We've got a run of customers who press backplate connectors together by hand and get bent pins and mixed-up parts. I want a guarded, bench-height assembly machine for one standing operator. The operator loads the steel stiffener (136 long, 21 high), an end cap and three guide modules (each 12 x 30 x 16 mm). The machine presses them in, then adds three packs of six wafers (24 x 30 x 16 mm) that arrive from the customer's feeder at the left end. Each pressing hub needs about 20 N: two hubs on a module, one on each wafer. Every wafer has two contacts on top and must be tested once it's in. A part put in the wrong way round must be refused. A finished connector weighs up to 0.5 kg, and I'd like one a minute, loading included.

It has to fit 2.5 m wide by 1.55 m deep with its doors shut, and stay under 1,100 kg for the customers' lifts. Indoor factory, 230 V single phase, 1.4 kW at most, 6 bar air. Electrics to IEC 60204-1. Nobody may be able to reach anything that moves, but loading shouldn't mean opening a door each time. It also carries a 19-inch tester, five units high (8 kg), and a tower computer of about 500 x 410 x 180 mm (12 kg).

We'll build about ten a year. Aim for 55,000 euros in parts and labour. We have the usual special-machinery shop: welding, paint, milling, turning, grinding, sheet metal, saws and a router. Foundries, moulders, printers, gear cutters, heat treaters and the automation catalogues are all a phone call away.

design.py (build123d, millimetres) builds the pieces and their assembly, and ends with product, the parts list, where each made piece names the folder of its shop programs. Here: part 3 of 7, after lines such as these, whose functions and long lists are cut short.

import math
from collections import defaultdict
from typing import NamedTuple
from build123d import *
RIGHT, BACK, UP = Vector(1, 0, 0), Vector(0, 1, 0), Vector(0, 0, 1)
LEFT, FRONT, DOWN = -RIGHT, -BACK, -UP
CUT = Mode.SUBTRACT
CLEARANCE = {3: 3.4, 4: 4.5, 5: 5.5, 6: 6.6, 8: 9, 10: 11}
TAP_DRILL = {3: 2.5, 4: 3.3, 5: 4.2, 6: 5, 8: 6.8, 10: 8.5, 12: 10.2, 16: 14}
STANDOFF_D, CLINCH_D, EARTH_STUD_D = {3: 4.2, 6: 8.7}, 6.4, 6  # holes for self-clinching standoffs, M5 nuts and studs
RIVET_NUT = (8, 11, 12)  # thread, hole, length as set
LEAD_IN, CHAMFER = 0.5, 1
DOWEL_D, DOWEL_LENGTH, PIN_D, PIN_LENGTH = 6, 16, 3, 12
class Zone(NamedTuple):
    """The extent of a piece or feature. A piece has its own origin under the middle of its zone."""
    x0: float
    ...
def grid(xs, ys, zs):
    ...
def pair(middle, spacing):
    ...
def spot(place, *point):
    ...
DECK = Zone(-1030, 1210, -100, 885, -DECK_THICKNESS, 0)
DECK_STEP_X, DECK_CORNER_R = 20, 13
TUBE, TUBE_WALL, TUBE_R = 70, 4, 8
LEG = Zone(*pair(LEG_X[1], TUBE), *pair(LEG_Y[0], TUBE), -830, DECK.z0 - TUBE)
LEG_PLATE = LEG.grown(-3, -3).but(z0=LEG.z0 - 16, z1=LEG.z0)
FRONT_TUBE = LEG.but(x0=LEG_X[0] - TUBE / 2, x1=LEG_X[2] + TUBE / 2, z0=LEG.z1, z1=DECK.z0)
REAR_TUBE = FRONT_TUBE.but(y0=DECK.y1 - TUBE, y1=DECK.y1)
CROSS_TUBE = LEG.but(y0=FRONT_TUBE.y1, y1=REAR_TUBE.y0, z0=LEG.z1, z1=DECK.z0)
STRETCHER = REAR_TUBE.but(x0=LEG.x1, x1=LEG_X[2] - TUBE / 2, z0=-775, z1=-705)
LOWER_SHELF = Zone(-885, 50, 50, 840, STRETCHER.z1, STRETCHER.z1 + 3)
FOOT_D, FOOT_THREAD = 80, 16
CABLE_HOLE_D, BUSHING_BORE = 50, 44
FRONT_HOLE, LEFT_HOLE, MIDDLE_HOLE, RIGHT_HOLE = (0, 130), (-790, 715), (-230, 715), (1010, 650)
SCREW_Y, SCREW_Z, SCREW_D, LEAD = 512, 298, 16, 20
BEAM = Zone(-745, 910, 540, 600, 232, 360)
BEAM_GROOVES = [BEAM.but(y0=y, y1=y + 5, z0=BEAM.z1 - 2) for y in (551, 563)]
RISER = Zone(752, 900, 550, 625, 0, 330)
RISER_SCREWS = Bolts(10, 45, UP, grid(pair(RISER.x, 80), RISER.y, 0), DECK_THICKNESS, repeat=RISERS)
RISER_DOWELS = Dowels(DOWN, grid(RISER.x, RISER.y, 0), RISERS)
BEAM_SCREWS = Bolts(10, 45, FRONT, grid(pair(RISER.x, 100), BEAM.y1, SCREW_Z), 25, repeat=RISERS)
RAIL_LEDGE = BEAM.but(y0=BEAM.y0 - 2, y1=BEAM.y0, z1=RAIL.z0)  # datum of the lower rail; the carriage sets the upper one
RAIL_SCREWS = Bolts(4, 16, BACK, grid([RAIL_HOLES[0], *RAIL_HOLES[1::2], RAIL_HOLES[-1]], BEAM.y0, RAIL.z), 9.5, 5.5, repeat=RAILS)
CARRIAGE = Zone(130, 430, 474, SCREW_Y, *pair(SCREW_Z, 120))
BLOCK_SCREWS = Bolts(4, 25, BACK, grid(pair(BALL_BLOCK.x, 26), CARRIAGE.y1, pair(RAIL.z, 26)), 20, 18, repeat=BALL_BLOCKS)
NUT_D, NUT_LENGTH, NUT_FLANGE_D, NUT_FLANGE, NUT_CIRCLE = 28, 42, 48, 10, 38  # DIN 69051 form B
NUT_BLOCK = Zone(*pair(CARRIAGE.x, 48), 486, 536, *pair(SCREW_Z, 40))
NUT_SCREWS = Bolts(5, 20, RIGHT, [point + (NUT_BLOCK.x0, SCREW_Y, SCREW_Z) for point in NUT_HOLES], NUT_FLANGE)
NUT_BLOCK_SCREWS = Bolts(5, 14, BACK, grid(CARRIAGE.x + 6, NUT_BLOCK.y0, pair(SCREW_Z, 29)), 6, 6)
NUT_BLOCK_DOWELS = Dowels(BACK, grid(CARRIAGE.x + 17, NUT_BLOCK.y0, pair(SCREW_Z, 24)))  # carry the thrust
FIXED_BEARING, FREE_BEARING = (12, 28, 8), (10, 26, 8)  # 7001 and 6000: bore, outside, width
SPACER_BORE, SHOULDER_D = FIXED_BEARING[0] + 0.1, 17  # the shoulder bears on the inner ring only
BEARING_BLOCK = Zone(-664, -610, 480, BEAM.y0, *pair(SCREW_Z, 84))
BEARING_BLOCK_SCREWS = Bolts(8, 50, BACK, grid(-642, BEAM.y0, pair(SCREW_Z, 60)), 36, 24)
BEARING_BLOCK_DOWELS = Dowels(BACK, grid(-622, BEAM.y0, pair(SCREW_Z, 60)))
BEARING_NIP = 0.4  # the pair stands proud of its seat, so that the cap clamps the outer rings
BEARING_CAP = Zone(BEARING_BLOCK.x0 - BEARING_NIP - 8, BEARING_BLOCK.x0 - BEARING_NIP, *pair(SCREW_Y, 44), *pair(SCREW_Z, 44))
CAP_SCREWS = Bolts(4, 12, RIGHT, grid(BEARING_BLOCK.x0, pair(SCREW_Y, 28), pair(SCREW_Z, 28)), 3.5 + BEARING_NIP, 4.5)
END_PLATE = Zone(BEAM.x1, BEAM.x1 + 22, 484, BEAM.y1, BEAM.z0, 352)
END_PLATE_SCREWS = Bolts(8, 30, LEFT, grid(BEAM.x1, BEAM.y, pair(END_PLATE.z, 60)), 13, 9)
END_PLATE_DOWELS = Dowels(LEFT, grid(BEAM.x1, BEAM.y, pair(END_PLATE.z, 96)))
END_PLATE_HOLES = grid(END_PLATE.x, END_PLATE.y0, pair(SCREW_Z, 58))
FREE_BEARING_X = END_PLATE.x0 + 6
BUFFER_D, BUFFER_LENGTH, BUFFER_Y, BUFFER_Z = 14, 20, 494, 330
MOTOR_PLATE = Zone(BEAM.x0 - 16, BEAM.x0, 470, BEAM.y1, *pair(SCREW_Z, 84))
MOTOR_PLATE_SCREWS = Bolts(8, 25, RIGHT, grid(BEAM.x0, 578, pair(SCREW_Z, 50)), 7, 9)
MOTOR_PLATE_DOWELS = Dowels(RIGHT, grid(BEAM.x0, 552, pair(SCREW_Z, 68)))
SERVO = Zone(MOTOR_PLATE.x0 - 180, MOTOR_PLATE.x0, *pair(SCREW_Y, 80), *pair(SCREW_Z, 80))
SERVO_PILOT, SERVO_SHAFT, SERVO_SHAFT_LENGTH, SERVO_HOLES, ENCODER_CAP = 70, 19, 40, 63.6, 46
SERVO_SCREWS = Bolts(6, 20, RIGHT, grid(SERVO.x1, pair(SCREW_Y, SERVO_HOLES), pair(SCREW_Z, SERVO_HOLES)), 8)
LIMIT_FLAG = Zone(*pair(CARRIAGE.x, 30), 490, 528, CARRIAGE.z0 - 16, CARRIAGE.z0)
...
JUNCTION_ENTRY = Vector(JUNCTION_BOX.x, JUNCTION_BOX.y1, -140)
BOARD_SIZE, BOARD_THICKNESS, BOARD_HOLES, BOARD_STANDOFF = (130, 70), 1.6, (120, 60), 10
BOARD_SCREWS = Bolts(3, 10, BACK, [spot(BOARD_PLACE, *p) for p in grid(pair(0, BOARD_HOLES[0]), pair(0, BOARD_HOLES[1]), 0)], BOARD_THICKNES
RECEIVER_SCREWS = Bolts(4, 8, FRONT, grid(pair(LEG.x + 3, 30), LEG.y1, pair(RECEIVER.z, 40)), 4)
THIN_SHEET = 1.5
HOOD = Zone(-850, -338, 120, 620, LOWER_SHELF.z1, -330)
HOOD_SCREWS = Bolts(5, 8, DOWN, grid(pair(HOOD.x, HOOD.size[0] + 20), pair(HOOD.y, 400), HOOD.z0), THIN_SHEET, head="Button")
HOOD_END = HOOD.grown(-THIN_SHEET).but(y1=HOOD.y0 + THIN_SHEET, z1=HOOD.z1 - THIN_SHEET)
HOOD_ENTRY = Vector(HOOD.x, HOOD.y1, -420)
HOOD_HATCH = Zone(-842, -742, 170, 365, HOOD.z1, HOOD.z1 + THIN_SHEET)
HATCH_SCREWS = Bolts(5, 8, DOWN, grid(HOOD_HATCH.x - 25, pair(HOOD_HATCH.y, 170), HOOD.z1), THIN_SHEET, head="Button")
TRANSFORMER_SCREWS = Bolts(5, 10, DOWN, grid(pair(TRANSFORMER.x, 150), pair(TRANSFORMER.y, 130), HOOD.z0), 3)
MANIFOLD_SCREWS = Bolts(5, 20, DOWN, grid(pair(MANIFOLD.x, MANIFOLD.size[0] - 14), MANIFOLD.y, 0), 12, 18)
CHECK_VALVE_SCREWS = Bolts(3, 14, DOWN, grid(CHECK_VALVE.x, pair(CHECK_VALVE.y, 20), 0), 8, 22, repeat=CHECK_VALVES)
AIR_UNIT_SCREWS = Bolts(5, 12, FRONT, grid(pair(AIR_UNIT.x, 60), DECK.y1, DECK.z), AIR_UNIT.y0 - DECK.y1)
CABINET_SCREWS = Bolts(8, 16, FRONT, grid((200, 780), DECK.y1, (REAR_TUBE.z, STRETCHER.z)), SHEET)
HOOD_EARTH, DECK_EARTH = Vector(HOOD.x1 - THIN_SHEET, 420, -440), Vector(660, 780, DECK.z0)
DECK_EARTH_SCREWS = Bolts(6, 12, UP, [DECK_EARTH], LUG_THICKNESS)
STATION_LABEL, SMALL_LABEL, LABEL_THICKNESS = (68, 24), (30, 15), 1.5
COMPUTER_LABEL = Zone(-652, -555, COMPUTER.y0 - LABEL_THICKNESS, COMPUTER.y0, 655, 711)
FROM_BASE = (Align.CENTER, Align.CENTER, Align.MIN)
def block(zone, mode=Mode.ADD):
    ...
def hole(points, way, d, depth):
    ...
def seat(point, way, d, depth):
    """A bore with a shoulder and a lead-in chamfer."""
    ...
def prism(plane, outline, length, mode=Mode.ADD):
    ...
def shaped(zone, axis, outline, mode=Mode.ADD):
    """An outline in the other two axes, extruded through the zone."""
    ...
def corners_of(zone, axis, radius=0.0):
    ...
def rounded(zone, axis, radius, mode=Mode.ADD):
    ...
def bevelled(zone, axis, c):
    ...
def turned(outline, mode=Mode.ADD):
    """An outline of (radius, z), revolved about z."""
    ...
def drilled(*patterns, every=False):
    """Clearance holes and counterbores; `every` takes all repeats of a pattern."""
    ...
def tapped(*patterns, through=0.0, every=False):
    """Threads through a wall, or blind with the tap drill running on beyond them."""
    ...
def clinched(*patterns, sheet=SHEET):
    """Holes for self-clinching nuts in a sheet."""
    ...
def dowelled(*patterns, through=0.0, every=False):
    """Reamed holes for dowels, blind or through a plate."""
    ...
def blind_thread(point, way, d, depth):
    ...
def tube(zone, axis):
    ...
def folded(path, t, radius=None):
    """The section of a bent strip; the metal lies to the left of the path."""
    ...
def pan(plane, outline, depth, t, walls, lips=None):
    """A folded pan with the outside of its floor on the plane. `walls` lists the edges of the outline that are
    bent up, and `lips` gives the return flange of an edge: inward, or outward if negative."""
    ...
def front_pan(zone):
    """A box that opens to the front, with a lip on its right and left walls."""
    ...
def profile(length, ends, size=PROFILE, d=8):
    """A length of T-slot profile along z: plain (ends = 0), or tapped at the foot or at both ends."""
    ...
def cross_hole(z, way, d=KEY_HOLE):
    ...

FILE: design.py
def module_pocket(nest):
    """The open-ended pocket that carries a module to the stiffener, with the holes for its key pin and ball plunger."""
    pocket = Zone(*pair(nest.x, MODULE_WIDTH + 2 * NEST_PLAY), MODULE_Y, nest.y1 + MODULE_DEPTH, WORK_Z, nest.z1)
    rounded(pocket, "z", MODULE_R, CUT)
    hole((nest.x, MODULE_Y + MODULE_KEY_Y, WORK_Z), DOWN, PIN_D, WORK_Z - nest.z0)
    hole((nest.x1, PLUNGER_Y, PLUNGER_Z), LEFT, PLUNGER_D, nest.size[0] / 2)


# ================================================================ Made pieces: base
def make_deck():
    d = DECK
    with BuildPart() as part, Locations(d.home):
        shaped(d, "z", [(d.x0, d.y0, DECK_CORNER_R), (DECK_STEP_X, d.y0, DECK_CORNER_R), (DECK_STEP_X, 0, DECK_CORNER_R),
                        (d.x1, 0, DECK_CORNER_R), (d.x1, d.y1, DECK_CORNER_R), (d.x0, d.y1, DECK_CORNER_R)])
        hole([FRONT_HOLE, LEFT_HOLE, MIDDLE_HOLE, RIGHT_HOLE, (POLE.x, POLE.y)], DOWN, CABLE_HOLE_D, -d.z0)
        drilled(RISER_SCREWS, STAND_SCREWS, CONVEYOR_DECK_SCREWS, SHUTTLE_RISER_SCREWS, GATE_UPRIGHT_SCREWS,
                POST_SCREWS, STAND_POST_SCREWS, TESTER_POST_SCREWS, POLE_SCREWS, every=True)
        tapped(STATION_PLATE_SCREWS, CABLE_FOOT_SCREWS, DRIVE_FOOT_SCREWS, FOOT_DECK_SCREWS, BULKHEAD_SCREWS,
               MANIFOLD_SCREWS, CHECK_VALVE_SCREWS, AIR_UNIT_SCREWS, CONSOLE_SCREWS, START_BOX_SCREWS, STOP_BOX_SCREWS,
               CHAIN_SCREWS, DECK_EARTH_SCREWS, PANE_BLOCK_SCREWS, DECK_STRIP_SCREWS, every=True)
        dowelled(RISER_DOWELS, STATION_PLATE_DOWELS, CONVEYOR_DECK_DOWELS, SHUTTLE_RISER_DOWELS, GATE_UPRIGHT_DOWELS, every=True)
    return part.part


def make_leg():
    with BuildPart() as part, Locations(LEG.home):
        tube(LEG, "z")
    return part.part


def make_middle_leg():
    with BuildPart() as part, Locations(LEG.home):
        tube(LEG, "z")
        tapped(JUNCTION_SCREWS, RECEIVER_SCREWS, through=TUBE_WALL)
    return part.part


def make_leg_plate():
    with BuildPart() as part, Locations(LEG_PLATE.home):
        rounded(LEG_PLATE, "z", 5)
        hole((LEG.x, LEG.y, LEG.z0), DOWN, FOOT_THREAD, LEG_PLATE.size[2])
    return part.part


def make_front_tube():
    with BuildPart() as part, Locations(FRONT_TUBE.home):
        tube(FRONT_TUBE, "x")
    return part.part


def make_rear_tube():
    with BuildPart() as part, Locations(REAR_TUBE.home):
        tube(REAR_TUBE, "x")
        hole(CABINET_SCREWS.seats, FRONT, RIVET_NUT[1], TUBE_WALL)
    return part.part


def make_cross_tube():
    with BuildPart() as part, Locations(CROSS_TUBE.home):
        tube(CROSS_TUBE, "y")
        hole((CROSS_TUBE.x, CROSS_TUBE.y, CROSS_TUBE.z0), UP, 3.4, TUBE_WALL)  # weld vent
    return part.part


def make_stretcher():
    with BuildPart() as part, Locations(STRETCHER.home):
        tube(STRETCHER, "x")
        hole(CABINET_SCREWS.seats, FRONT, RIVET_NUT[1], TUBE_WALL)
    return part.part


def make_lower_shelf():
    with BuildPart() as part, Locations(LOWER_SHELF.home):
        rounded(LOWER_SHELF, "z", 5)
        clinched(HOOD_SCREWS, TRANSFORMER_SCREWS, sheet=LOWER_SHELF.size[2])
    return part.part


# ================================================================ Made pieces: transfer axis
def make_riser():
    with BuildPart() as part, Locations(RISER.home):
        block(RISER)
        block(BEAM, CUT)  # the beam sits on this step
        tapped(RISER_SCREWS)
        dowelled(RISER_DOWELS)
        drilled(BEAM_SCREWS)
    return part.part


def make_beam():
    with BuildPart() as part, Locations(BEAM.home):
        block(BEAM)
        block(RAIL_LEDGE)
        for groove in BEAM_GROOVES:
            block(groove, CUT)
        tapped(RAIL_SCREWS, BEARING_BLOCK_SCREWS, every=True)
        dowelled(BEARING_BLOCK_DOWELS, MOTOR_PLATE_DOWELS, END_PLATE_DOWELS)
        tapped(BEAM_SCREWS, HEAD_BRACKET_SCREWS, every=True)
        tapped(LANE_COVER_SCREWS, FINGER_SCREWS, SENSOR_BRACKET_SCREWS, MOTOR_COVER_SCREWS, LEAD_BLOCK_SCREWS, every=True)
        tapped(LIMIT_SCREWS, END_PLATE_SCREWS, MOTOR_PLATE_SCREWS, every=True)
    return part.part


def buffer_thread(x, way):
    blind_thread((x, BUFFER_Y, BUFFER_Z), way, 4, 8)


def make_bearing_block():
    _, outside, width = FIXED_BEARING
    with BuildPart() as part, Locations(BEARING_BLOCK.home):
        block(BEARING_BLOCK)
        seat((BEARING_BLOCK.x0, SCREW_Y, SCREW_Z), RIGHT, outside, 2 * width - BEARING_NIP)
        hole((BEARING_BLOCK.x0, SCREW_Y, SCREW_Z), RIGHT, outside - 5, BEARING_BLOCK.size[0])
        tapped(CAP_SCREWS)
        drilled(BEARING_BLOCK_SCREWS)
        dowelled(BEARING_BLOCK_DOWELS)
        buffer_thread(BEARING_BLOCK.x1, LEFT)
    return part.part


def make_bearing_cap():
    with BuildPart() as part, Locations(BEARING_CAP.home):
        rounded(BEARING_CAP, "x", 4)
        hole((BEARING_CAP.x0, SCREW_Y, SCREW_Z), RIGHT, FIXED_BEARING[1] - 5, BEARING_CAP.size[0])
        drilled(CAP_SCREWS)
    return part.part


def make_bearing_spacer():
    bore, outside, length = SPACER_BORE / 2, SHOULDER_D / 2, BEARING_CAP.size[0]
    with BuildPart() as part:
        turned([(bore, 0), (outside, 0), (outside, length - LEAD_IN), (outside - LEAD_IN, length), (bore, length)])
    return part.part


def make_end_plate():
    outside = FREE_BEARING[1]
    with BuildPart() as part, Locations(END_PLATE.home):
        block(END_PLATE)
        seat((END_PLATE.x1, SCREW_Y, SCREW_Z), LEFT, outside, END_PLATE.x1 - FREE_BEARING_X + 1)  # the bearing floats
        hole((END_PLATE.x1, SCREW_Y, SCREW_Z), LEFT, outside - 5, END_PLATE.size[0])
        drilled(END_PLATE_SCREWS)
        dowelled(END_PLATE_DOWELS)
        hole(END_PLATE_HOLES, BACK, 3.3, 5)
        buffer_thread(END_PLATE.x0, RIGHT)
    return part.part


def make_motor_plate():
    with BuildPart() as part, Locations(MOTOR_PLATE.home):
        rounded(MOTOR_PLATE, "x", 3)
        seat((SERVO.x1, SCREW_Y, SCREW_Z), RIGHT, SERVO_PILOT, 4)
        hole((SERVO.x1, SCREW_Y, SCREW_Z), RIGHT, SERVO_SHAFT + 4, MOTOR_PLATE.size[0])
        tapped(SERVO_SCREWS)
        drilled(MOTOR_PLATE_SCREWS)
        dowelled(MOTOR_PLATE_DOWELS)
    return part.part


def make_nut_block():
    with BuildPart() as part, Locations(NUT_BLOCK.home):
        block(NUT_BLOCK)
        seat((NUT_BLOCK.x0, SCREW_Y, SCREW_Z), RIGHT, NUT_D, NUT_BLOCK.size[0])
        tapped(NUT_SCREWS, NUT_BLOCK_SCREWS)
        dowelled(NUT_BLOCK_DOWELS)
    return part.part


def make_carriage():
    with BuildPart() as part, Locations(CARRIAGE.home):
        block(CARRIAGE)
        block(NUT_BLOCK.grown(CARRIAGE.size[0], 0, 1), CUT)  # channel for screw and nut
        drilled(BLOCK_SCREWS, NUT_BLOCK_SCREWS, every=True)
        tapped(NEST_BAR_SCREWS, through=NUT_BLOCK.y0 - CARRIAGE.y0)
        dowelled(NEST_BAR_DOWELS, NUT_BLOCK_DOWELS)
        tapped(FLAG_SCREWS, HANGER_SCREWS)
    return part.part


def make_limit_flag():
    with BuildPart() as part, Locations(LIMIT_FLAG.home):
        block(LIMIT_FLAG)
        drilled(FLAG_SCREWS)
    return part.part


def make_chain_hanger():
    h = CHAIN_HANGER
    web, top = h.x - HANGER_SHEET / 2, h.z1 - HANGER_SHEET
    with BuildPart() as part, Locations(h.home):
        shaped(h, "y", folded([(h.x0, top), (web, top), (web, h.z0), (h.x1, h.z0)], HANGER_SHEET))
        drilled(HANGER_SCREWS)
        tapped(CHAIN_SCREWS, through=HANGER_SHEET, every=True)
    return part.part


def make_nest_bar():
    with BuildPart() as part, Locations(NEST_BAR.home):
        block(NEST_BAR)
        block(NEST_BAR.but(y1=WORK_Y, z0=STIFFENER.z0), CUT)  # the stiffener stands on this ledge
        block(CLAMP_POCKET, CUT)
        drilled(NEST_BAR_SCREWS, CLAMP_SCREWS)
        dowelled(NEST_BAR_DOWELS)
        blind_thread(JAW_PIVOT, BACK, JAW_PIN_THREAD, 10)
        hole(NEST_PIN, BACK, PIN_D, PIN_LENGTH - NEST_PIN_OUT + 1)
        hole(KEEPER_PINS, BACK, PIN_D, PIN_LENGTH - KEEPER_OUT + 1)
        hole(grid(HUB_X, WORK_Y, WORK_Z + HUB_HEIGHT), BACK, HUB_D + LEAD_IN, 2)  # room for the hubs
    return part.part


def make_clamp_jaw():
    j, pad, fork, r = CLAMP_JAW, JAW_PAD, JAW_PIN + LEFT, (JAW_PIN_D + PIVOT_PLAY) / 2
    with BuildPart() as part, Locations(j.home):
        shaped(j, "y", [(j.x0, j.z0, 4), (pad.x0, j.z0, r), (pad.x0, pad.z0, 1), (pad.x1, pad.z0, 1), (pad.x1, j.z0, r),
                        (j.x1, j.z0, 1), (j.x1, j.z1, 1), (j.x0, j.z1, 4)])
        block(j.but(x0=fork.X, z0=j.z - r, z1=j.z + r), CUT)
        hole(fork, FRONT, 2 * r, JAW_PIN_LENGTH)
        hole(JAW_PIVOT, FRONT, JAW_PIN_D, JAW_PIN_LENGTH)
    return part.part


def make_lane_cover():
    with BuildPart() as part, Locations(LANE_COVER.home):
        rounded(LANE_COVER, "z", 2)
        drilled(LANE_COVER_SCREWS, FINGER_SCREWS, every=True)
    return part.part


def make_sensor_finger():
    with BuildPart() as part, Locations(FINGER.home):
        shaped(FINGER, "z", [(FINGER.x0 + u, FINGER.y0 + v, *r) for u, v, *r in FINGER_OUTLINE])
        drilled(FINGER_SCREWS, FINGER_POST_SCREWS)
    return part.part


def make_finger_post():
    with BuildPart() as part, Locations(FINGER_POST.home):
        block(FINGER_POST)
        tapped(FINGER_POST_SCREWS)
        hole(FINGER_SENSOR, BACK, 4, FINGER_POST.size[1])
    return part.part


def make_sensor_bracket():
    with BuildPart() as part, Locations(SENSOR_BRACKET.home):
        block(SENSOR_BRACKET)
        rounded(SENSOR_BRACKET.grown(0, 20, 20).but(y0=SENSOR_BRACKET.y0 + 20, z0=BEAM.z1 + SENSOR_BRACKET_SCREWS.grip), "x", 7, CUT)
        drilled(SENSOR_BRACKET_SCREWS)
        tapped(LANE_SENSOR_SCREWS)
    return part.part


def make_motor_cover():
    with BuildPart() as part, Locations(MOTOR_COVER.home):
        rounded(MOTOR_COVER, "z", 3)
        drilled(MOTOR_COVER_SCREWS)
    return part.part


def make_lead_block():
    with BuildPart() as part, Locations(LEAD_BLOCK.home):
        block(LEAD_BLOCK)
        block(LEAD_BLOCK.but(y1=LEAD_BLOCK.y0 + 20, z0=LEAD_BLOCK.z1 - 8), CUT)
        block(LEAD_CHANNEL, CUT)
        drilled(LEAD_BLOCK_SCREWS)
    return part.part


# ================================================================ Made pieces: stations
def make_station_plate():
    with BuildPart() as part, Locations(STATION_PLATE.home):
        rounded(STATION_PLATE, "z", 4)
        drilled(STATION_PLATE_SCREWS, STAND_SCREWS, every=True)
        dowelled(STATION_PLATE_DOWELS, STAND_DOWELS, through=STATION_PLATE.size[2], every=True)
    return part.part


def make_slide_stand():
    with BuildPart() as part, Locations(STAND.home):
        block(STAND)
        drilled(SLIDE_SCREWS)
        tapped(STAND_SCREWS, SENSOR_BLOCK_SCREWS)
        dowelled(STAND_DOWELS, SLIDE_DOWELS)
    return part.part


def make_sensor_block():
    with BuildPart() as part, Locations(SENSOR_BLOCK.home):
        block(SENSOR_BLOCK)
        drilled(SENSOR_BLOCK_SCREWS)
        tapped(PART_SENSOR_SCREWS)
    return part.part


def make_tool_post():
    with BuildPart() as part, Locations(TOOL_POST.home):
        block(TOOL_POST)
        drilled(TOOL_POST_SCREWS, TOOL_ARM_SCREWS)
        dowelled(TOOL_POST_DOWELS, TOOL_ARM_DOWELS)
    return part.part


def make_key_post():
    with BuildPart() as part, Locations(TOOL_POST.home):
        block(TOOL_POST)
        drilled(TOOL_POST_SCREWS, TOOL_ARM_SCREWS)
        dowelled(TOOL_POST_DOWELS, TOOL_ARM_DOWELS)
        tapped(KEY_PLATE_SCREWS)
    return part.part


def make_tool_arm():
    a = TOOL_ARM
    heel, top, underside = a.y0 + TOOL_ARM_HEEL, MODULE_NEST.z0, MODULE_NEST.z0 - TOOL_ARM_DEPTH
    with BuildPart() as part, Locations(a.home):
        shaped(a, "x", [(a.y0, a.z0), (heel, a.z0), (heel, underside, 10), (a.y1, underside), (a.y1, top), (heel, top, 10), (heel, a.z1), (a.y0, a.z1)])
        tapped(TOOL_ARM_SCREWS, MODULE_NEST_SCREWS)
        dowelled(TOOL_ARM_DOWELS, MODULE_NEST_DOWELS)
        hole(NEST_EYE, DOWN, 9, TOOL_ARM_DEPTH)
    return part.part


def make_module_nest():
    with BuildPart() as part, Locations(MODULE_NEST.home):
        rounded(MODULE_NEST, "z", 2)
        module_pocket(MODULE_NEST)
        drilled(MODULE_NEST_SCREWS)
        dowelled(MODULE_NEST_DOWELS)
        hole(NEST_EYE, UP, 4, WORK_Z - NEST_EYE.Z)
        hole(KEY_EYE, RIGHT, 4, MODULE_NEST.size[0] / 2)
    return part.part


def make_key_plate():
    with BuildPart() as part, Locations(KEY_PLATE.home):
        block(KEY_PLATE)
        drilled(KEY_BLOCK_SCREWS, KEY_PLATE_SCREWS)
        tapped(KEY_STRIP_SCREWS, through=KEY_PLATE.size[1])
    return part.part


def make_key_block():
    with BuildPart() as part, Locations(KEY_BLOCK.home):
        block(KEY_BLOCK)
        tapped(KEY_BLOCK_SCREWS, AMPLIFIER_SCREWS)
    return part.part


def make_key_strip():
    with BuildPart() as part, Locations(KEY_STRIP.home):
        shaped(KEY_STRIP, "y", corners_of(KEY_STRIP, "y", 1)[:2] + corners_of(KEY_STRIP, "y", 11)[2:])
        drilled(KEY_STRIP_SCREWS)
    return part.part


def make_cap_plate():
    with BuildPart() as part, Locations(CAP_PLATE.home):
        block(CAP_PLATE)
        drilled(CAP_PLATE_SCREWS)
        tapped(CAP_NEST_SCREWS, through=CAP_PLATE.size[0])
        dowelled(CAP_PLATE_DOWELS, CAP_NEST_DOWELS, through=CAP_PLATE.size[0])
    return part.part


def make_cap_nest():
    with BuildPart() as part, Locations(CAP_NEST.home):
        rounded(CAP_NEST, "z", 2)
        module_pocket(CAP_NEST)
        drilled(CAP_NEST_SCREWS)
        dowelled(CAP_NEST_DOWELS)
        hole(CAP_EYE, UP, 4, WORK_Z - CAP_EYE.Z)
        hole(CAP_SENSOR, RIGHT, 4, CAP_NEST.size[0] / 2)
    return part.part


def make_cable_post():
    with BuildPart() as part:
        profile(CABLE_POST.z1 - CABLE_POST_FOOT.z1, 1, SMALL_PROFILE, CABLE_POST_SCREWS.d)
    return part.part


def make_cable_post_foot():
    with BuildPart() as part, Locations(CABLE_POST_FOOT.home):
        block(CABLE_POST_FOOT)
        drilled(CABLE_POST_SCREWS, CABLE_FOOT_SCREWS)
    return part.part


# ================================================================ Made pieces: wafer line
def roller_seats(y, way, reliefs):
    _, outside, width = SHAFT_BEARING
    for x, relief in zip(ROLLER_X, reliefs):
        seat((x, y, ROLLER_Z), way, outside, width + BEARING_FLOAT)
        hole((x, y, ROLLER_Z), way, outside - 5, width + relief)


def make_conveyor_front():
    with BuildPart() as part, Locations(FRONT_SIDE.home):
        block(FRONT_SIDE)
        roller_seats(FRONT_SIDE.y1, FRONT, (5, 2))
        drilled(FRONT_SIDE_SCREWS, DEAD_PLATE_SCREWS, every=True)
        tapped(FEED_BRACKET_SCREWS, through=FRONT_SIDE.size[1])
        tapped(FRONT_GUIDE_SCREWS, INFEED_KEY_SCREWS)
    return part.part


def make_conveyor_rear():
    with BuildPart() as part, Locations(REAR_SIDE.home):
        block(REAR_SIDE)
        roller_seats(REAR_SIDE.y0, BACK, (2, 2))
        drilled(REAR_SIDE_SCREWS, DEAD_PLATE_SCREWS)
        tapped(CONVEYOR_LEG_SCREWS, REAR_GUIDE_SCREWS, QUEUE_SCREWS, HOLD_DOWN_SCREWS, every=True)
        dowelled(CONVEYOR_LEG_DOWELS, through=REAR_SIDE.size[1], every=True)
    return part.part


def make_belt_bed():
    with BuildPart() as part, Locations(BELT_BED.home):
        block(BELT_BED)
        tapped(FRONT_SIDE_SCREWS, REAR_SIDE_SCREWS)
    return part.part


def make_dead_plate():
    d = DEAD_PLATE
    with BuildPart() as part, Locations(d.home):
        shaped(d, "y", [(d.x0 + RAMP_LENGTH, d.z1), (d.x0, d.z1 - RAMP), (d.x0, d.z1 - RAMP - LEAD_IN), (d.x1, d.z0), (d.x1, d.z1)])
        tapped(DEAD_PLATE_SCREWS)
    return part.part


def make_front_guide():
    g = FRONT_GUIDE
    with BuildPart() as part, Locations(g.home):
        shaped(g, "z", [(g.x0, g.y0), (g.x1, g.y0), (g.x1, g.y1), (g.x0 + FLARE_LENGTH, g.y1), (g.x0, g.y1 - FLARE)])
        drilled(FRONT_GUIDE_SCREWS, INFEED_KEY_SCREWS)
    return part.part

def make_rear_guide():
    g = REAR_GUIDE
    with BuildPart() as part, Locations(g.home):
        shaped(g, "z", [(g.x0, g.y1), (g.x1, g.y1), (g.x1, g.y0), (g.x0 + FLARE_LENGTH, g.y0), (g.x0, g.y0 + FLARE)])
        drilled(REAR_GUIDE_SCREWS, QUEUE_SCREWS, HOLD_DOWN_SCREWS, every=True)
        hole(ESCAPEMENT, FRONT, ESCAPEMENT_ROD + 0.6, ESCAPEMENT.Y - g.y0)
    return part.part


def make_infeed_key():
    with BuildPart() as part, Locations(INFEED_KEY.home):
        block(INFEED_KEY)
        drilled(INFEED_KEY_SCREWS)
    return part.part


def make_hold_down():
    h, neck, r = HOLD_DOWN, PICK_UP_EYE.Y, 3.5
    left, right = pair(h.x, HOLD_DOWN_STEM)
    with BuildPart() as part, Locations(h.home):
        shaped(h, "z", [(h.x0, h.y0, r), (h.x1, h.y0, r), (h.x1, neck), (right, neck, r), (right, h.y1), (left, h.y1), (left, neck, r), (h.x0, neck)])
        block(HOLD_DOWN_REBATE, CUT)
        drilled(HOLD_DOWN_SCREWS)
        hole(PICK_UP_EYE, FRONT, 4, neck - HOLD_DOWN_REBATE.y1)
    return part.part


def make_roller():
    bore, rim = ROLLER_BORE / 2, ROLLER_D / 2
    half = [(bore, 0), (rim - CROWN - CHAMFER, 0), (rim - CROWN, CHAMFER), (rim, CROWN_LENGTH)]
    with BuildPart() as part:
        turned(half + [(r, ROLLER_WIDTH - z) for r, z in half[::-1]])
        hole((rim, 0, ROLLER_WIDTH / 2), LEFT, 6, rim)  # set screw
    return part.part


# A shaft's steps from its rear end, as (diameter, length)
IDLER_STEPS = [(SHAFT_BEARING[0], SHAFT_BEARING[2]), (ROLLER_BORE - SHAFT_PLAY, BELT_BED.size[1]), (SHAFT_BEARING[0], SHAFT_BEARING[2])]
DRIVE_STEPS = [*IDLER_STEPS, (SHAFT_D - SHAFT_PLAY, FRONT_SIDE.y1 - SHAFT_BEARING[2] - PULLEY_Y + PULLEY_WIDTH + 3)]


def shaft(steps, flats):
    """A roller shaft with a lead-in on each seat, and a flat for each set screw as (bore of the hub, y)."""
    outline, z = [(0, 0), (steps[0][0] / 2 - LEAD_IN, 0)], 0
    for k, (d, length) in enumerate(steps):
        end = [(d / 2, z + length - LEAD_IN), (d / 2 - LEAD_IN, z + length)] if k > 1 else [(d / 2, z + length)]
        outline += [(d / 2, z or LEAD_IN), *end]
        z += length
    turned([*outline, (0, z)])
    for d, y in flats:
        block(Zone(d / 2 - SHAFT_FLAT, d / 2, *pair(0, d), *pair(SHAFT_END_Y - y, 10)), CUT)


def make_drive_shaft():
    with BuildPart() as part:
        shaft(DRIVE_STEPS, [(ROLLER_BORE, BELT_BED.y), (SHAFT_D, FLANGE_BEARING.Y + FLANGE_SET_SCREW), (SHAFT_D, PULLEY_Y + PULLEY_HUB / 2)])
    return part.part


def make_idler_shaft():
    with BuildPart() as part:
        shaft(IDLER_STEPS, [(ROLLER_BORE, BELT_BED.y)])
    return part.part


def make_queue_post():
    q, foot, neck = QUEUE_POST, 6, 30
    (left, right), (length, width, depth) = pair(q.x, neck), QUEUE_SLOT
    with BuildPart() as part, Locations(q.home):
        shaped(q, "y", [(q.x0, q.z0), (q.x1, q.z0), (q.x1, q.z0 + foot), (right, q.z0 + foot, 9), (right, q.z1),
                        (left, q.z1), (left, q.z0 + foot, 9), (q.x0, q.z0 + foot)])
        drilled(QUEUE_SCREWS)
        for z in QUEUE_SLOT_Z:
            block(Zone(*pair(q.x, length - width), q.y0, q.y0 + depth, *pair(z, width)), CUT)
            hole(grid(pair(q.x, length - width), q.y0, z), BACK, width, depth)
    return part.part


def make_queue_hood():
    with BuildPart() as part, Locations(QUEUE_HOOD.home):
        bevelled(QUEUE_HOOD.but(y1=QUEUE_HOOD.y1 + 3), "z", 11)
        rounded(QUEUE_RECESS, "z", 6, CUT)
        drilled(QUEUE_SCREWS)
        hole(QUEUE_SENSOR, DOWN, 4, QUEUE_HOOD.size[2])
    return part.part


def make_conveyor_leg():
    with BuildPart() as part, Locations(CONVEYOR_LEG.home):
        block(CONVEYOR_LEG)
        drilled(CONVEYOR_LEG_SCREWS)
        tapped(CONVEYOR_DECK_SCREWS)
        dowelled(CONVEYOR_LEG_DOWELS, CONVEYOR_DECK_DOWELS)
        hole(ESCAPEMENT, FRONT, ESCAPEMENT_THREAD, CONVEYOR_LEG.size[1])  # M10 x 1
    return part.part


def guard_outline(zone, corner):
    return [(zone.x0, zone.z0), (zone.x1, zone.z0), (zone.x1, zone.z1), (zone.x0 + corner, zone.z1), (zone.x0, zone.z1 - corner)]


def make_drive_plate():
    with BuildPart() as part, Locations(DRIVE_PLATE.home):
        shaped(DRIVE_PLATE, "y", [(*corner, 4) for corner in guard_outline(DRIVE_PLATE, GUARD_CORNER)])
        hole(FLANGE_BEARING, FRONT, FLANGE_COLLAR[0] + 4, DRIVE_PLATE.size[1])
        hole((STEPPER_X, DRIVE_PLATE.y1, STEPPER_Z), FRONT, STEPPER_WINDOW, DRIVE_PLATE.size[1])
        tapped(TAKE_UP_SCREWS, FLANGE_SCREWS, through=DRIVE_PLATE.size[1])
        drilled(DRIVE_PLATE_SCREWS)
        tapped(GUARD_LEFT_SCREWS, GUARD_RIGHT_SCREWS)
    return part.part


def make_stepper_plate():
    p, width = STEPPER_PLATE, CLEARANCE[TAKE_UP_SCREWS.d]
    with BuildPart() as part, Locations(p.home):
        rounded(p, "y", 5)
        hole((STEPPER_X, p.y1, STEPPER_Z), FRONT, STEPPER_PILOT + 0.4, p.size[1])
        for point in TAKE_UP_SCREWS.seats:
            ends = pair(point.Z, 2 * TAKE_UP)
            block(Zone(*pair(point.X, width), p.y0, p.y1, *ends), CUT)
            hole(grid(point.X, p.y1, ends), FRONT, width, p.size[1])
        tapped(STEPPER_SCREWS, through=p.size[1])
    return part.part


def make_drive_foot():
    with BuildPart() as part, Locations(DRIVE_FOOT.home):
        block(DRIVE_FOOT)
        drilled(DRIVE_FOOT_SCREWS)
        tapped(DRIVE_PLATE_SCREWS)
    return part.part


def make_belt_guard():
    g = BELT_GUARD
    with BuildPart() as part, Locations(g.home):
        seen_from_behind = [(-x, z) for x, z in guard_outline(g, GUARD_CORNER)][::-1]
        pan(Plane((0, g.y0, 0), x_dir=LEFT, z_dir=BACK), seen_from_behind, g.size[1], SHEET, (0, 1, 2, 4))
        drilled(GUARD_LEFT_SCREWS, GUARD_RIGHT_SCREWS)
    return part.part


def make_feed_bracket():
    with BuildPart() as part, Locations(FEED_BRACKET.home):
        block(FEED_BRACKET)
        drilled(FEED_BRACKET_SCREWS, FEED_SLIDE_SCREWS)
    return part.part


def make_feed_plate():
    with BuildPart() as part, Locations(FEED_PLATE.home):
        block(FEED_PLATE)
        drilled(FEED_PLATE_SCREWS, FEED_ARM_SCREWS)
    return part.part


def make_feed_arm():
    a = FEED_ARM
    heel, underside = a.x0 + FEED_ARM_HEEL, a.z1 - FEED_ARM_DEPTH
    with BuildPart() as part, Locations(a.home):
        shaped(a, "y", [(a.x0, a.z0), (heel, a.z0), (heel, underside, 10), (a.x1, underside), (a.x1, a.z1), (a.x0, a.z1)])
        drilled(DOG_BAR_SCREWS)
        tapped(FEED_ARM_SCREWS, FEED_SENSOR_SCREWS)
    return part.part


def make_dog_bar():
    with BuildPart() as part, Locations(DOG_BAR.home):
        block(DOG_BAR)
        tapped(DOG_BAR_SCREWS, DOG_PLATE_SCREWS)
    return part.part


def make_dog_plate():
    with BuildPart() as part, Locations(DOG_PLATE.home):
        rounded(DOG_PLATE, "y", 2)
        drilled(DOG_PLATE_SCREWS)
        hole(DOG_PIVOTS, FRONT, PIVOT_THREAD, DOG_PLATE.size[1])
        hole(DOG_PINS, FRONT, PIN_D, DOG_PLATE.size[1])
    return part.part


def make_feed_dog():
    n, h = DOG_NOSE, DOG_HUB
    with BuildPart() as part:
        prism(Plane.XY, [(n - 3, -n), (n, -n), (n, 5 - n), (h, 0, 4), (h, 13, 1), (0, 13, 1), (-h, 3, 4), (-h, -3, 4)], PIVOT_LENGTH - PIVOT_PLAY)
        Hole((PIVOT_D + PIVOT_PLAY) / 2)
    return part.part


def make_shuttle_riser():
    r, neck = SHUTTLE_RISER, SHUTTLE_RISER.z1 - SHUTTLE_FLANGE
    front, rear = pair(r.y, SHUTTLE_STEM)
    with BuildPart() as part, Locations(r.home):
        shaped(r, "x", [(front, r.z0), (rear, r.z0), (rear, neck, 10), (r.y1, neck), (r.y1, r.z1), (r.y0, r.z1), (r.y0, neck), (front, neck, 10)])
        drilled(SHUTTLE_SLIDE_SCREWS)
        tapped(SHUTTLE_RISER_SCREWS)
        dowelled(SHUTTLE_RISER_DOWELS, SHUTTLE_SLIDE_DOWELS)
    return part.part


def make_shuttle_plate():
    with BuildPart() as part, Locations(SHUTTLE_PLATE.home):
        block(SHUTTLE_PLATE)
        drilled(SHUTTLE_PLATE_SCREWS, SHUTTLE_POST_SCREWS)
        dowelled(SHUTTLE_PLATE_DOWELS, SHUTTLE_POST_DOWELS, through=SHUTTLE_PLATE.size[2])
    return part.part


def make_shuttle_post():
    with BuildPart() as part, Locations(SHUTTLE_POST.home):
        block(SHUTTLE_POST)
        drilled(SHUTTLE_NEST_SCREWS)
        hole(SHUTTLE_SENSOR, BACK, 12, SHUTTLE_POST.size[1])  # M12 x 1
        tapped(SHUTTLE_POST_SCREWS)
        dowelled(SHUTTLE_POST_DOWELS, SHUTTLE_NEST_DOWELS)
    return part.part


def make_shuttle_nest():
    """The track runs on across its floor, and a ramp leads the pack up onto the land in the middle."""
    n, low, r = SHUTTLE_NEST, WORK_Z - FLOOR_RELIEF, 4.5

    def section(*half):
        half = [(n.size[0] / 2, n.z0), (n.size[0] / 2, low), *half]
        return [(n.x + side * u, *rest) for side in (1, -1) for u, *rest in half[::side]]

    with BuildPart() as part, Locations(n.home):
        block(n.but(y1=MODULE_Y - PUSHER_RELIEF))
        shaped(n.but(y1=MODULE_Y), "y", section((PUSHER_WIDTH / 2, low, r), (PUSHER_WIDTH / 2, n.z1)))
        shaped(n, "y", section((PACK_WIDTH / 2, low), (SHUTTLE_LAND / 2, WORK_Z)))
        tapped(SHUTTLE_NEST_SCREWS)
        dowelled(SHUTTLE_NEST_DOWELS)
        hole(VACUUM_PORT, UP, VACUUM_THREAD, 6)
        hole(VACUUM_PORT, UP, TAP_DRILL[VACUUM_THREAD], WORK_Z - n.z0)
        hole((n.x, VACUUM_PORT.Y, WORK_Z), DOWN, VACUUM_CUP, 1)
    return part.part


def make_gate_upright():
    with BuildPart() as part, Locations(GATE_UPRIGHT.home):
        block(GATE_UPRIGHT)
        drilled(GATE_ARM_SCREWS)
        tapped(GATE_UPRIGHT_SCREWS)
        dowelled(GATE_UPRIGHT_DOWELS)
        dowelled(GATE_ARM_DOWELS, through=GATE_UPRIGHT.size[1])
        hole(GATE_UPRIGHT_HOLE, BACK, CLEARANCE[6], GATE_UPRIGHT.size[1])
    return part.part


def make_gate_arm():
    with BuildPart() as part, Locations(GATE_ARM.home):
        block(GATE_ARM)
        drilled(GATE_SLIDE_SCREWS)
        tapped(GATE_ARM_SCREWS)
        dowelled(GATE_ARM_DOWELS)
    return part.part


def make_gate_finger():
    with BuildPart() as part, Locations(GATE_FINGER.home):
        rounded(GATE_FINGER, "x", 2)
        drilled(GATE_FINGER_SCREWS)
    return part.part


def make_head_bracket():
    with BuildPart() as part, Locations(HEAD_BRACKET.home):
        shaped(HEAD_BRACKET, "y", guard_outline(HEAD_BRACKET, 16))
        drilled(HEAD_BRACKET_SCREWS, HEAD_ARM_SCREWS)
    return part.part


def make_head_arm():
    with BuildPart() as part, Locations(HEAD_ARM.home):
        block(HEAD_ARM)
        drilled(HEAD_SLIDE_SCREWS)
        tapped(HEAD_ARM_SCREWS)
    return part.part


def make_head_plate():
    with BuildPart() as part, Locations(HEAD_PLATE.home):
        block(HEAD_PLATE)
        drilled(HEAD_PLATE_SCREWS)
        tapped(PROBE_BLOCK_SCREWS, through=HEAD_PLATE.size[0])
    return part.part


def make_probe_block():
    p = PROBE_BLOCK
    wall, foot = p.x0 + PROBE_WALL, p.z0 + PROBE_FOOT
    with BuildPart() as part, Locations(p.home):
        block(p)
        block(p.but(x0=wall, z0=foot), CUT)
        drilled(PROBE_BLOCK_SCREWS, PUNCH_SCREWS, PROBE_PLUG_SCREWS)
        hole(PROBES, UP, PROBE_D + 0.1, foot - SEATING_PUNCH.z0)
        hole(PROBES, UP, PROBE_COLLAR[0] + 0.2, SEATING_PUNCH.size[2] + PROBE_COLLAR[1])
    return part.part


def make_seating_punch():
    with BuildPart() as part, Locations(SEATING_PUNCH.home):
        rounded(SEATING_PUNCH, "z", 2)
        tapped(PUNCH_SCREWS)
        hole(PROBES, UP, PROBE_D + 0.1, SEATING_PUNCH.size[2])
    return part.part


# ================================================================ Made pieces: guard
def make_front_post():
    with BuildPart() as part:
        profile(GUARD_HEIGHT, 1)
        cross_hole(MID_RAIL_Z, RIGHT)
        cross_hole(TOP_RAIL_Z, RIGHT)
        cross_hole(TOP_RAIL_Z, BACK)
    return part.part


def make_corner_post():
    with BuildPart() as part:
        profile(GUARD_HEIGHT, 1)
        cross_hole(TOP_RAIL_Z, BACK)
    return part.part


def make_footed_post():
    with BuildPart() as part:
        profile(GUARD_HEIGHT - POST_FOOT.z1, 1)
        cross_hole(TOP_RAIL_Z - POST_FOOT.z1, RIGHT)
        cross_hole(TOP_RAIL_Z - POST_FOOT.z1, BACK)
    return part.part


def make_side_post():
    with BuildPart() as part:
        profile(GUARD_HEIGHT - PROFILE, 2)
    return part.part


def make_post_foot():
    with BuildPart() as part, Locations(POST_FOOT.home):
        block(POST_FOOT)
        drilled(FOOT_POST_SCREWS, FOOT_DECK_SCREWS)
    return part.part


def make_pane_block():
    with BuildPart() as part, Locations(PANE_BLOCK.home):
        block(PANE_BLOCK)
        block(PANE_SLOT, CUT)
        drilled(PANE_BLOCK_SCREWS)
    return part.part


def make_front_rail():
    with BuildPart() as part:
        profile(-GUARD_LEFT - PROFILE, 2)
    return part.part


def make_left_rail():
    with BuildPart() as part:
        profile(GUARD_REAR - GUARD_FRONT - PROFILE, 2)
        cross_hole(SIDE_POST_Y - GUARD_FRONT - HALF, BACK, CLEARANCE[8])
        cross_hole(SIDE_POST_Y - GUARD_FRONT - HALF, RIGHT)
    return part.part


def make_cross_rail():
    with BuildPart() as part:
        profile(GUARD_REAR - GUARD_FRONT - PROFILE, 2)
    return part.part


def make_stub_rail():
    with BuildPart() as part:
        profile(STUB_END_X - GUARD_LEFT - HALF, 1)
    return part.part


def make_rear_rail():
    with BuildPart() as part:
        profile(GUARD_RIGHT - REAR_POST_X - PROFILE, 2)
        cross_hole(-REAR_POST_X - HALF, RIGHT, CLEARANCE[8])
    return part.part


def make_right_rail():
    with BuildPart() as part:
        profile(GUARD_REAR - RIGHT_POST_Y - PROFILE, 2)
    return part.part


def make_front_pane():
    with BuildPart() as part, Locations(FRONT_PANE.home):
        rounded(FRONT_PANE, "y", 2)
    return part.part


def make_rear_pane():
    with BuildPart() as part, Locations(REAR_PANE.home):
        rounded(REAR_PANE, "y", 2)
        drilled(SIGN_SCREWS)
    return part.part


def make_right_pane():
    with BuildPart() as part, Locations(RIGHT_PANE.home):
        rounded(RIGHT_PANE, "x", 2)
    return part.part


def make_left_pane():
    with BuildPart() as part, Locations(LEFT_PANE.home):
        rounded(LEFT_PANE, "x", 2)
        rounded(INFEED_WINDOW, "x", 5, CUT)
    return part.part


def make_corner_pane():
    with BuildPart() as part, Locations(CORNER_PANE.home):
        rounded(CORNER_PANE, "x", 2)
    return part.part


def make_wing_pane():
    with BuildPart() as part, Locations(WING_PANE.home):
        rounded(WING_PANE, "y", 2)
        drilled(WING_SCREWS, WING_CORNER_SCREWS)
    return part.part


def make_wing_block():
    with BuildPart() as part, Locations(WING_BLOCK.home):
        block(WING_BLOCK)
        drilled(WING_BLOCK_SCREWS)
        tapped(WING_CORNER_SCREWS)
    return part.part


def make_stand_pane():
    with BuildPart() as part, Locations(STAND_PANE.home):
        rounded(STAND_PANE, "y", 2)
        rounded(MOTOR_COVER.grown(4, 0, 9), "y", 5, CUT)
        drilled(STAND_PANE_SCREWS)
    return part.part


def make_back_pane():
    with BuildPart() as part, Locations(BACK_PANE.home):
        rounded(BACK_PANE, "y", 2)
        rounded(KEYBOARD_ARM.grown(PANE_PLAY, 0, PANE_PLAY), "y", 5, CUT)
        hole(KEYBOARD_LEAD_HOLE, FRONT, 18, PANE)
        hole(BACK_PANE_SCREWS.seats, BACK, KEY_HOLE, PANE)  # wide, so that the pane can grow
    return part.part


def make_door():
    with BuildPart() as part, Locations(DOOR.home):
        rounded(DOOR, "y", 2)
    return part.part


def make_door_stile():
    with BuildPart() as part:
        profile(GUARD_HEIGHT - DOOR_FOOT, 0)
        for z in (MID_RAIL_Z, TOP_RAIL_Z):
            cross_hole(z - DOOR_FOOT, RIGHT)
    return part.part


def make_door_rail():
    with BuildPart() as part:
        profile(DOOR_STILE_X[1] - DOOR_STILE_X[0] - PROFILE, 2)
    return part.part


def make_curtain_bracket():
    """Drilled alike at both ends, so that one bracket serves above and below."""
    b = CURTAIN_BRACKET
    with BuildPart() as part, Locations(b.home):
        shaped(b, "y", folded([(b.x0, b.z1), (b.x0, b.z0), (b.x1, b.z0)], BRACKET_SHEET))
        hole(grid(b.x0, (GUARD_FRONT, CURTAIN_Y), CURTAIN_POST_SCREWS.seats[1].Z), RIGHT, CLEARANCE[5], BRACKET_SHEET)
        hole(grid(CURTAIN.x, (GUARD_FRONT, CURTAIN_Y), b.z0), UP, CLEARANCE[5], BRACKET_SHEET)
    return part.part


def make_deck_strip():
    s, wall, low = DECK_STRIP, STRIP_WALL_Y, STRIP_END_Z
    foot, turn = s.x0 + 18, s.x0 + SHEET
    upstand, shelf = CURTAIN_Y - SHEET / 2, s.z1 - STRIP_UPSTAND
    with BuildPart() as part, Locations(s.home):
        shaped(s.but(x0=STRIP_SPAN[0], x1=STRIP_SPAN[1]), "x",
               folded([(upstand, s.z1), (upstand, shelf), (wall, shelf), (wall, 0), (s.y1, 0)], SHEET))
        for x0, x1 in ((foot, STRIP_SPAN[0]), (STRIP_SPAN[1], s.x1)):
            shaped(s.but(x0=x0, x1=x1), "x", folded([(wall, low), (wall, 0), (s.y1, 0)], SHEET))
        shaped(s.but(z0=2 * SHEET, z1=low), "z", folded([(turn, s.y0), (turn, wall), (foot, wall)], SHEET))
        drilled(DECK_STRIP_SCREWS)
    return part.part


def make_sign():
    with BuildPart() as part, Locations(SIGN.home):
        rounded(SIGN, "y", 12)
        drilled(SIGN_SCREWS)
    return part.part


def make_side_sign():
    with BuildPart() as part, Locations(SIDE_SIGN.home):
        rounded(SIDE_SIGN, "x", 4)
    return part.part


def make_station_label():
    with BuildPart() as part:
        Box(*STATION_LABEL, LABEL_THICKNESS, align=FROM_BASE)
    return part.part


def make_small_label():
    with BuildPart() as part:
        Box(*SMALL_LABEL, LABEL_THICKNESS, align=FROM_BASE)
    return part.part


def make_computer_label():
    with BuildPart() as part, Locations(COMPUTER_LABEL.home):
        rounded(COMPUTER_LABEL, "y", 4)
    return part.part


# ================================================================ Made pieces: stands and boxes
def make_stand_post():
    with BuildPart() as part:
        profile(COMPUTER_SHELF.z0, 2)
        cross_hole(KEYBOARD_ARM.z, BACK, CLEARANCE[8])
    return part.part


def make_computer_shelf():
    with BuildPart() as part, Locations(COMPUTER_SHELF.home):
        rounded(COMPUTER_SHELF, "z", PROFILE_R)
        drilled(SHELF_SCREWS, COMPUTER_SCREWS)
    return part.part


def make_keyboard_arm():
    with BuildPart() as part:
        profile(KEYBOARD_ARM.size[1], 1)
        cross_hole(GUARD_REAR - KEYBOARD_ARM.y0, BACK, CLEARANCE[8])
    return part.part


def make_keyboard_post():
    with BuildPart() as part:
        profile(KEYBOARD_ARM.z0 - POST_FOOT.z1, 2)
    return part.part


def make_keyboard_tray():
    with BuildPart() as part, Locations(KEYBOARD_TRAY.home):
        rounded(KEYBOARD_TRAY, "z", 5)
        drilled(TRAY_SCREWS, KEYBOARD_SCREWS)
    return part.part


def make_tester_post():
    with BuildPart() as part:
        profile(TESTER_POST_HEIGHT, 1)
    return part.part

def make_left_ear():
    e = LEFT_EAR
    with BuildPart() as part, Locations(e.home):
        shaped(e, "z", folded([(e.x0, e.y0), (e.x1, e.y0), (e.x1, e.y1)], BRACKET_SHEET))
        drilled(LEFT_EAR_SCREWS, EAR_POST_SCREWS)
    return part.part


def make_right_ear():
    e = RIGHT_EAR
    with BuildPart() as part, Locations(e.home):
        shaped(e, "z", folded([(e.x0, e.y1), (e.x0, e.y0), (e.x1, e.y0)], BRACKET_SHEET))
        drilled(RIGHT_EAR_SCREWS, EAR_POST_SCREWS)
    return part.part


def make_pole():
    with BuildPart() as part, Locations(POLE.home):
        tube(POLE, "z")
        tapped(POLE_BLOCK_SCREWS, through=TUBE_WALL)
        hole(POLE_PLUG, RIGHT, POLE_PLUG_HOLE, TUBE_WALL)
    return part.part


def make_pole_strip():
    with BuildPart() as part, Locations(POLE_STRIP.home):
        block(POLE_STRIP)
    return part.part


def make_pole_block():
    with BuildPart() as part, Locations(POLE_BLOCK.home):
        block(POLE_BLOCK)
        drilled(POLE_BLOCK_SCREWS)
    return part.part


def make_pole_foot():
    with BuildPart() as part, Locations(POLE_FOOT.home):
        rounded(POLE_FOOT, "z", 6)
        hole((POLE.x, POLE.y, 0), UP, CABLE_HOLE_D, POLE_FOOT.size[2])
        tapped(POLE_SCREWS, through=POLE_FOOT.size[2])
    return part.part


def make_pole_head():
    with BuildPart() as part, Locations(POLE_HEAD.home):
        rounded(POLE_HEAD, "z", 6)
        hole((POLE.x, POLE.y, POLE.z1), UP, CABLE_HOLE_D, POLE_HEAD.size[2])
        drilled(DISPLAY_BOX_SCREWS)
    return part.part


def make_display_box():
    with BuildPart() as part, Locations(DISPLAY_BOX.home):
        front_pan(DISPLAY_BOX)
        hole((POLE.x, POLE.y, DISPLAY_BOX.z0), UP, CABLE_HOLE_D, SHEET)
        hole(STEM_PLACE.position, DOWN, CABLE_HOLE_D, SHEET)
        drilled(DISPLAY_BOX_SCREWS)
        clinched(DISPLAY_LID_SCREWS, STEM_SCREWS)
    return part.part


def make_display_lid():
    with BuildPart() as part, Locations(DISPLAY_LID.home):
        rounded(DISPLAY_LID, "y", 4)
        rounded(DISPLAY_CASE.grown(0.5, 0, 0.5), "y", 2, CUT)
        drilled(DISPLAY_LID_SCREWS, DISPLAY_SCREWS)
    return part.part


def make_beacon_stem():
    bore, stem, flange = STEM_BORE / 2, STEM_D / 2, STEM_FLANGE_D / 2
    with BuildPart() as part:
        turned([(bore, 0), (flange, 0), (flange, STEM_FLANGE - CHAMFER), (flange - CHAMFER, STEM_FLANGE), (stem, STEM_FLANGE, STEM_BLEND),
                (stem, STEM_HEIGHT - CHAMFER), (stem - CHAMFER, STEM_HEIGHT), (bore, STEM_HEIGHT)])
        with Locations(STEM_PLACE.inverse()):
            drilled(STEM_SCREWS)
    return part.part


def make_console_body():
    c = CONSOLE
    with BuildPart() as part, Locations(c.home):
        shaped(c.grown(-SHEET), "x", folded([(c.y0 - CONSOLE_LIP, c.z0), (c.y1, c.z0), (c.y1, c.z1 - SHEET)], SHEET))
        hole(CONSOLE_GLAND, UP, GLAND_HOLE, SHEET)
        drilled(CONSOLE_SCREWS)
        clinched(COVER_LIP_SCREWS)
    return part.part


def make_console_side():
    c, knee = CONSOLE_SIDE, spot(CONSOLE_TOP, 0, -CONSOLE_RUN, 0)
    with BuildPart() as part, Locations(c.home):
        shaped(c, "x", [(c.y0, c.z0), (c.y1, c.z0, 2 * SHEET), (c.y1, c.z1), (c.y0, knee.Z)])
    return part.part


def make_console_lug():
    with BuildPart() as part, Locations(CONSOLE_LUG.home):
        block(CONSOLE_LUG)
        hole([(point.X, 0, 0) for point in COVER_SCREWS.seats[::2]], DOWN, COVER_SCREWS.d, CONSOLE_LUG.size[2])
    return part.part


def make_console_bar():
    with BuildPart() as part, Locations(CONSOLE_BAR.home):
        block(CONSOLE_BAR)
        drilled(CONSOLE_SCREWS)
    return part.part


def make_console_cover():
    c, floor = CONSOLE, CONSOLE.z0 + SHEET
    knee = spot(CONSOLE_TOP, 0, -CONSOLE_RUN, 0)
    with BuildPart() as part, Locations(c.home):
        shaped(c, "x", folded([(c.y0 - CONSOLE_LIP, floor), (c.y0 - 1, floor), (c.y0 - 1, knee.Z - math.tan(math.radians(CONSOLE_SLOPE))), (c.y1, c.z1)], SHEET))
        with Locations(BUTTON_PLACE):
            hole((0, 0, 0), DOWN, BUTTON_HOLE, SHEET)
        drilled(COVER_SCREWS, COVER_LIP_SCREWS, every=True)
    return part.part


def make_bulkhead():
    b = BULKHEAD
    with BuildPart() as part, Locations(b.home):
        shaped(b, "y", folded([(b.x0, b.z1), (b.x0, b.z0), (b.x1, b.z0)], BULKHEAD_SHEET))
        hole(BULKHEAD_SOCKETS, RIGHT, 12.2, BULKHEAD_SHEET)  # for M12 connectors
        drilled(BULKHEAD_SCREWS)
    return part.part


def make_junction_box():
    with BuildPart() as part, Locations(JUNCTION_BOX.home):
        front_pan(JUNCTION_BOX)
        hole(JUNCTION_ENTRY, FRONT, CABLE_HOLE_D, SHEET)
        hole(BOARD_SCREWS.seats, BACK, STANDOFF_D[3], BOARD_STANDOFF)
        drilled(JUNCTION_SCREWS)
        clinched(JUNCTION_LID_SCREWS)
    return part.part


def make_junction_lid():
    with BuildPart() as part, Locations(JUNCTION_LID.home):
        rounded(JUNCTION_LID, "y", 4)
        drilled(JUNCTION_LID_SCREWS)
    return part.part


def make_sensor_board():
    with BuildPart() as part:
        Box(*BOARD_SIZE, BOARD_THICKNESS, align=FROM_BASE)
        with GridLocations(*BOARD_HOLES, 2, 2):
            Hole(1.6)
    return part.part


def make_transformer_hood():
    h = HOOD
    with BuildPart() as part, Locations(h.home):
        seen_from_below = corners_of(h.but(y0=-h.y1, y1=-h.y0), "z")
        pan(Plane((0, 0, h.z1), x_dir=RIGHT, z_dir=DOWN), seen_from_below, h.size[2], THIN_SHEET, (1, 3), {1: -LIP, 3: -LIP})
        rounded(HOOD_HATCH.grown(-12, -24, THIN_SHEET), "z", 5, CUT)
        drilled(HOOD_SCREWS)
        clinched(HATCH_SCREWS)
        hole(HOOD_EARTH, RIGHT, EARTH_STUD_D, THIN_SHEET)
    return part.part


def vents(zone, columns, rows):
    for point in grid(columns, zone.y, rows):
        rounded(Zone(*pair(point.X, 120), zone.y0, zone.y1, *pair(point.Z, 5)), "y", 2, CUT)


def make_hood_end():
    with BuildPart() as part, Locations(HOOD_END.home):
        rounded(HOOD_END, "y", 2)
        vents(HOOD_END, pair(HOOD.x, 260), range(-660, -600, 15))
        hole((HOOD_ENTRY.X, HOOD.y0, HOOD_ENTRY.Z), BACK, CABLE_HOLE_D, THIN_SHEET)
    return part.part


def make_hood_hatch():
    with BuildPart() as part, Locations(HOOD_HATCH.home):
        rounded(HOOD_HATCH, "z", 3)
        drilled(HATCH_SCREWS)
    return part.part
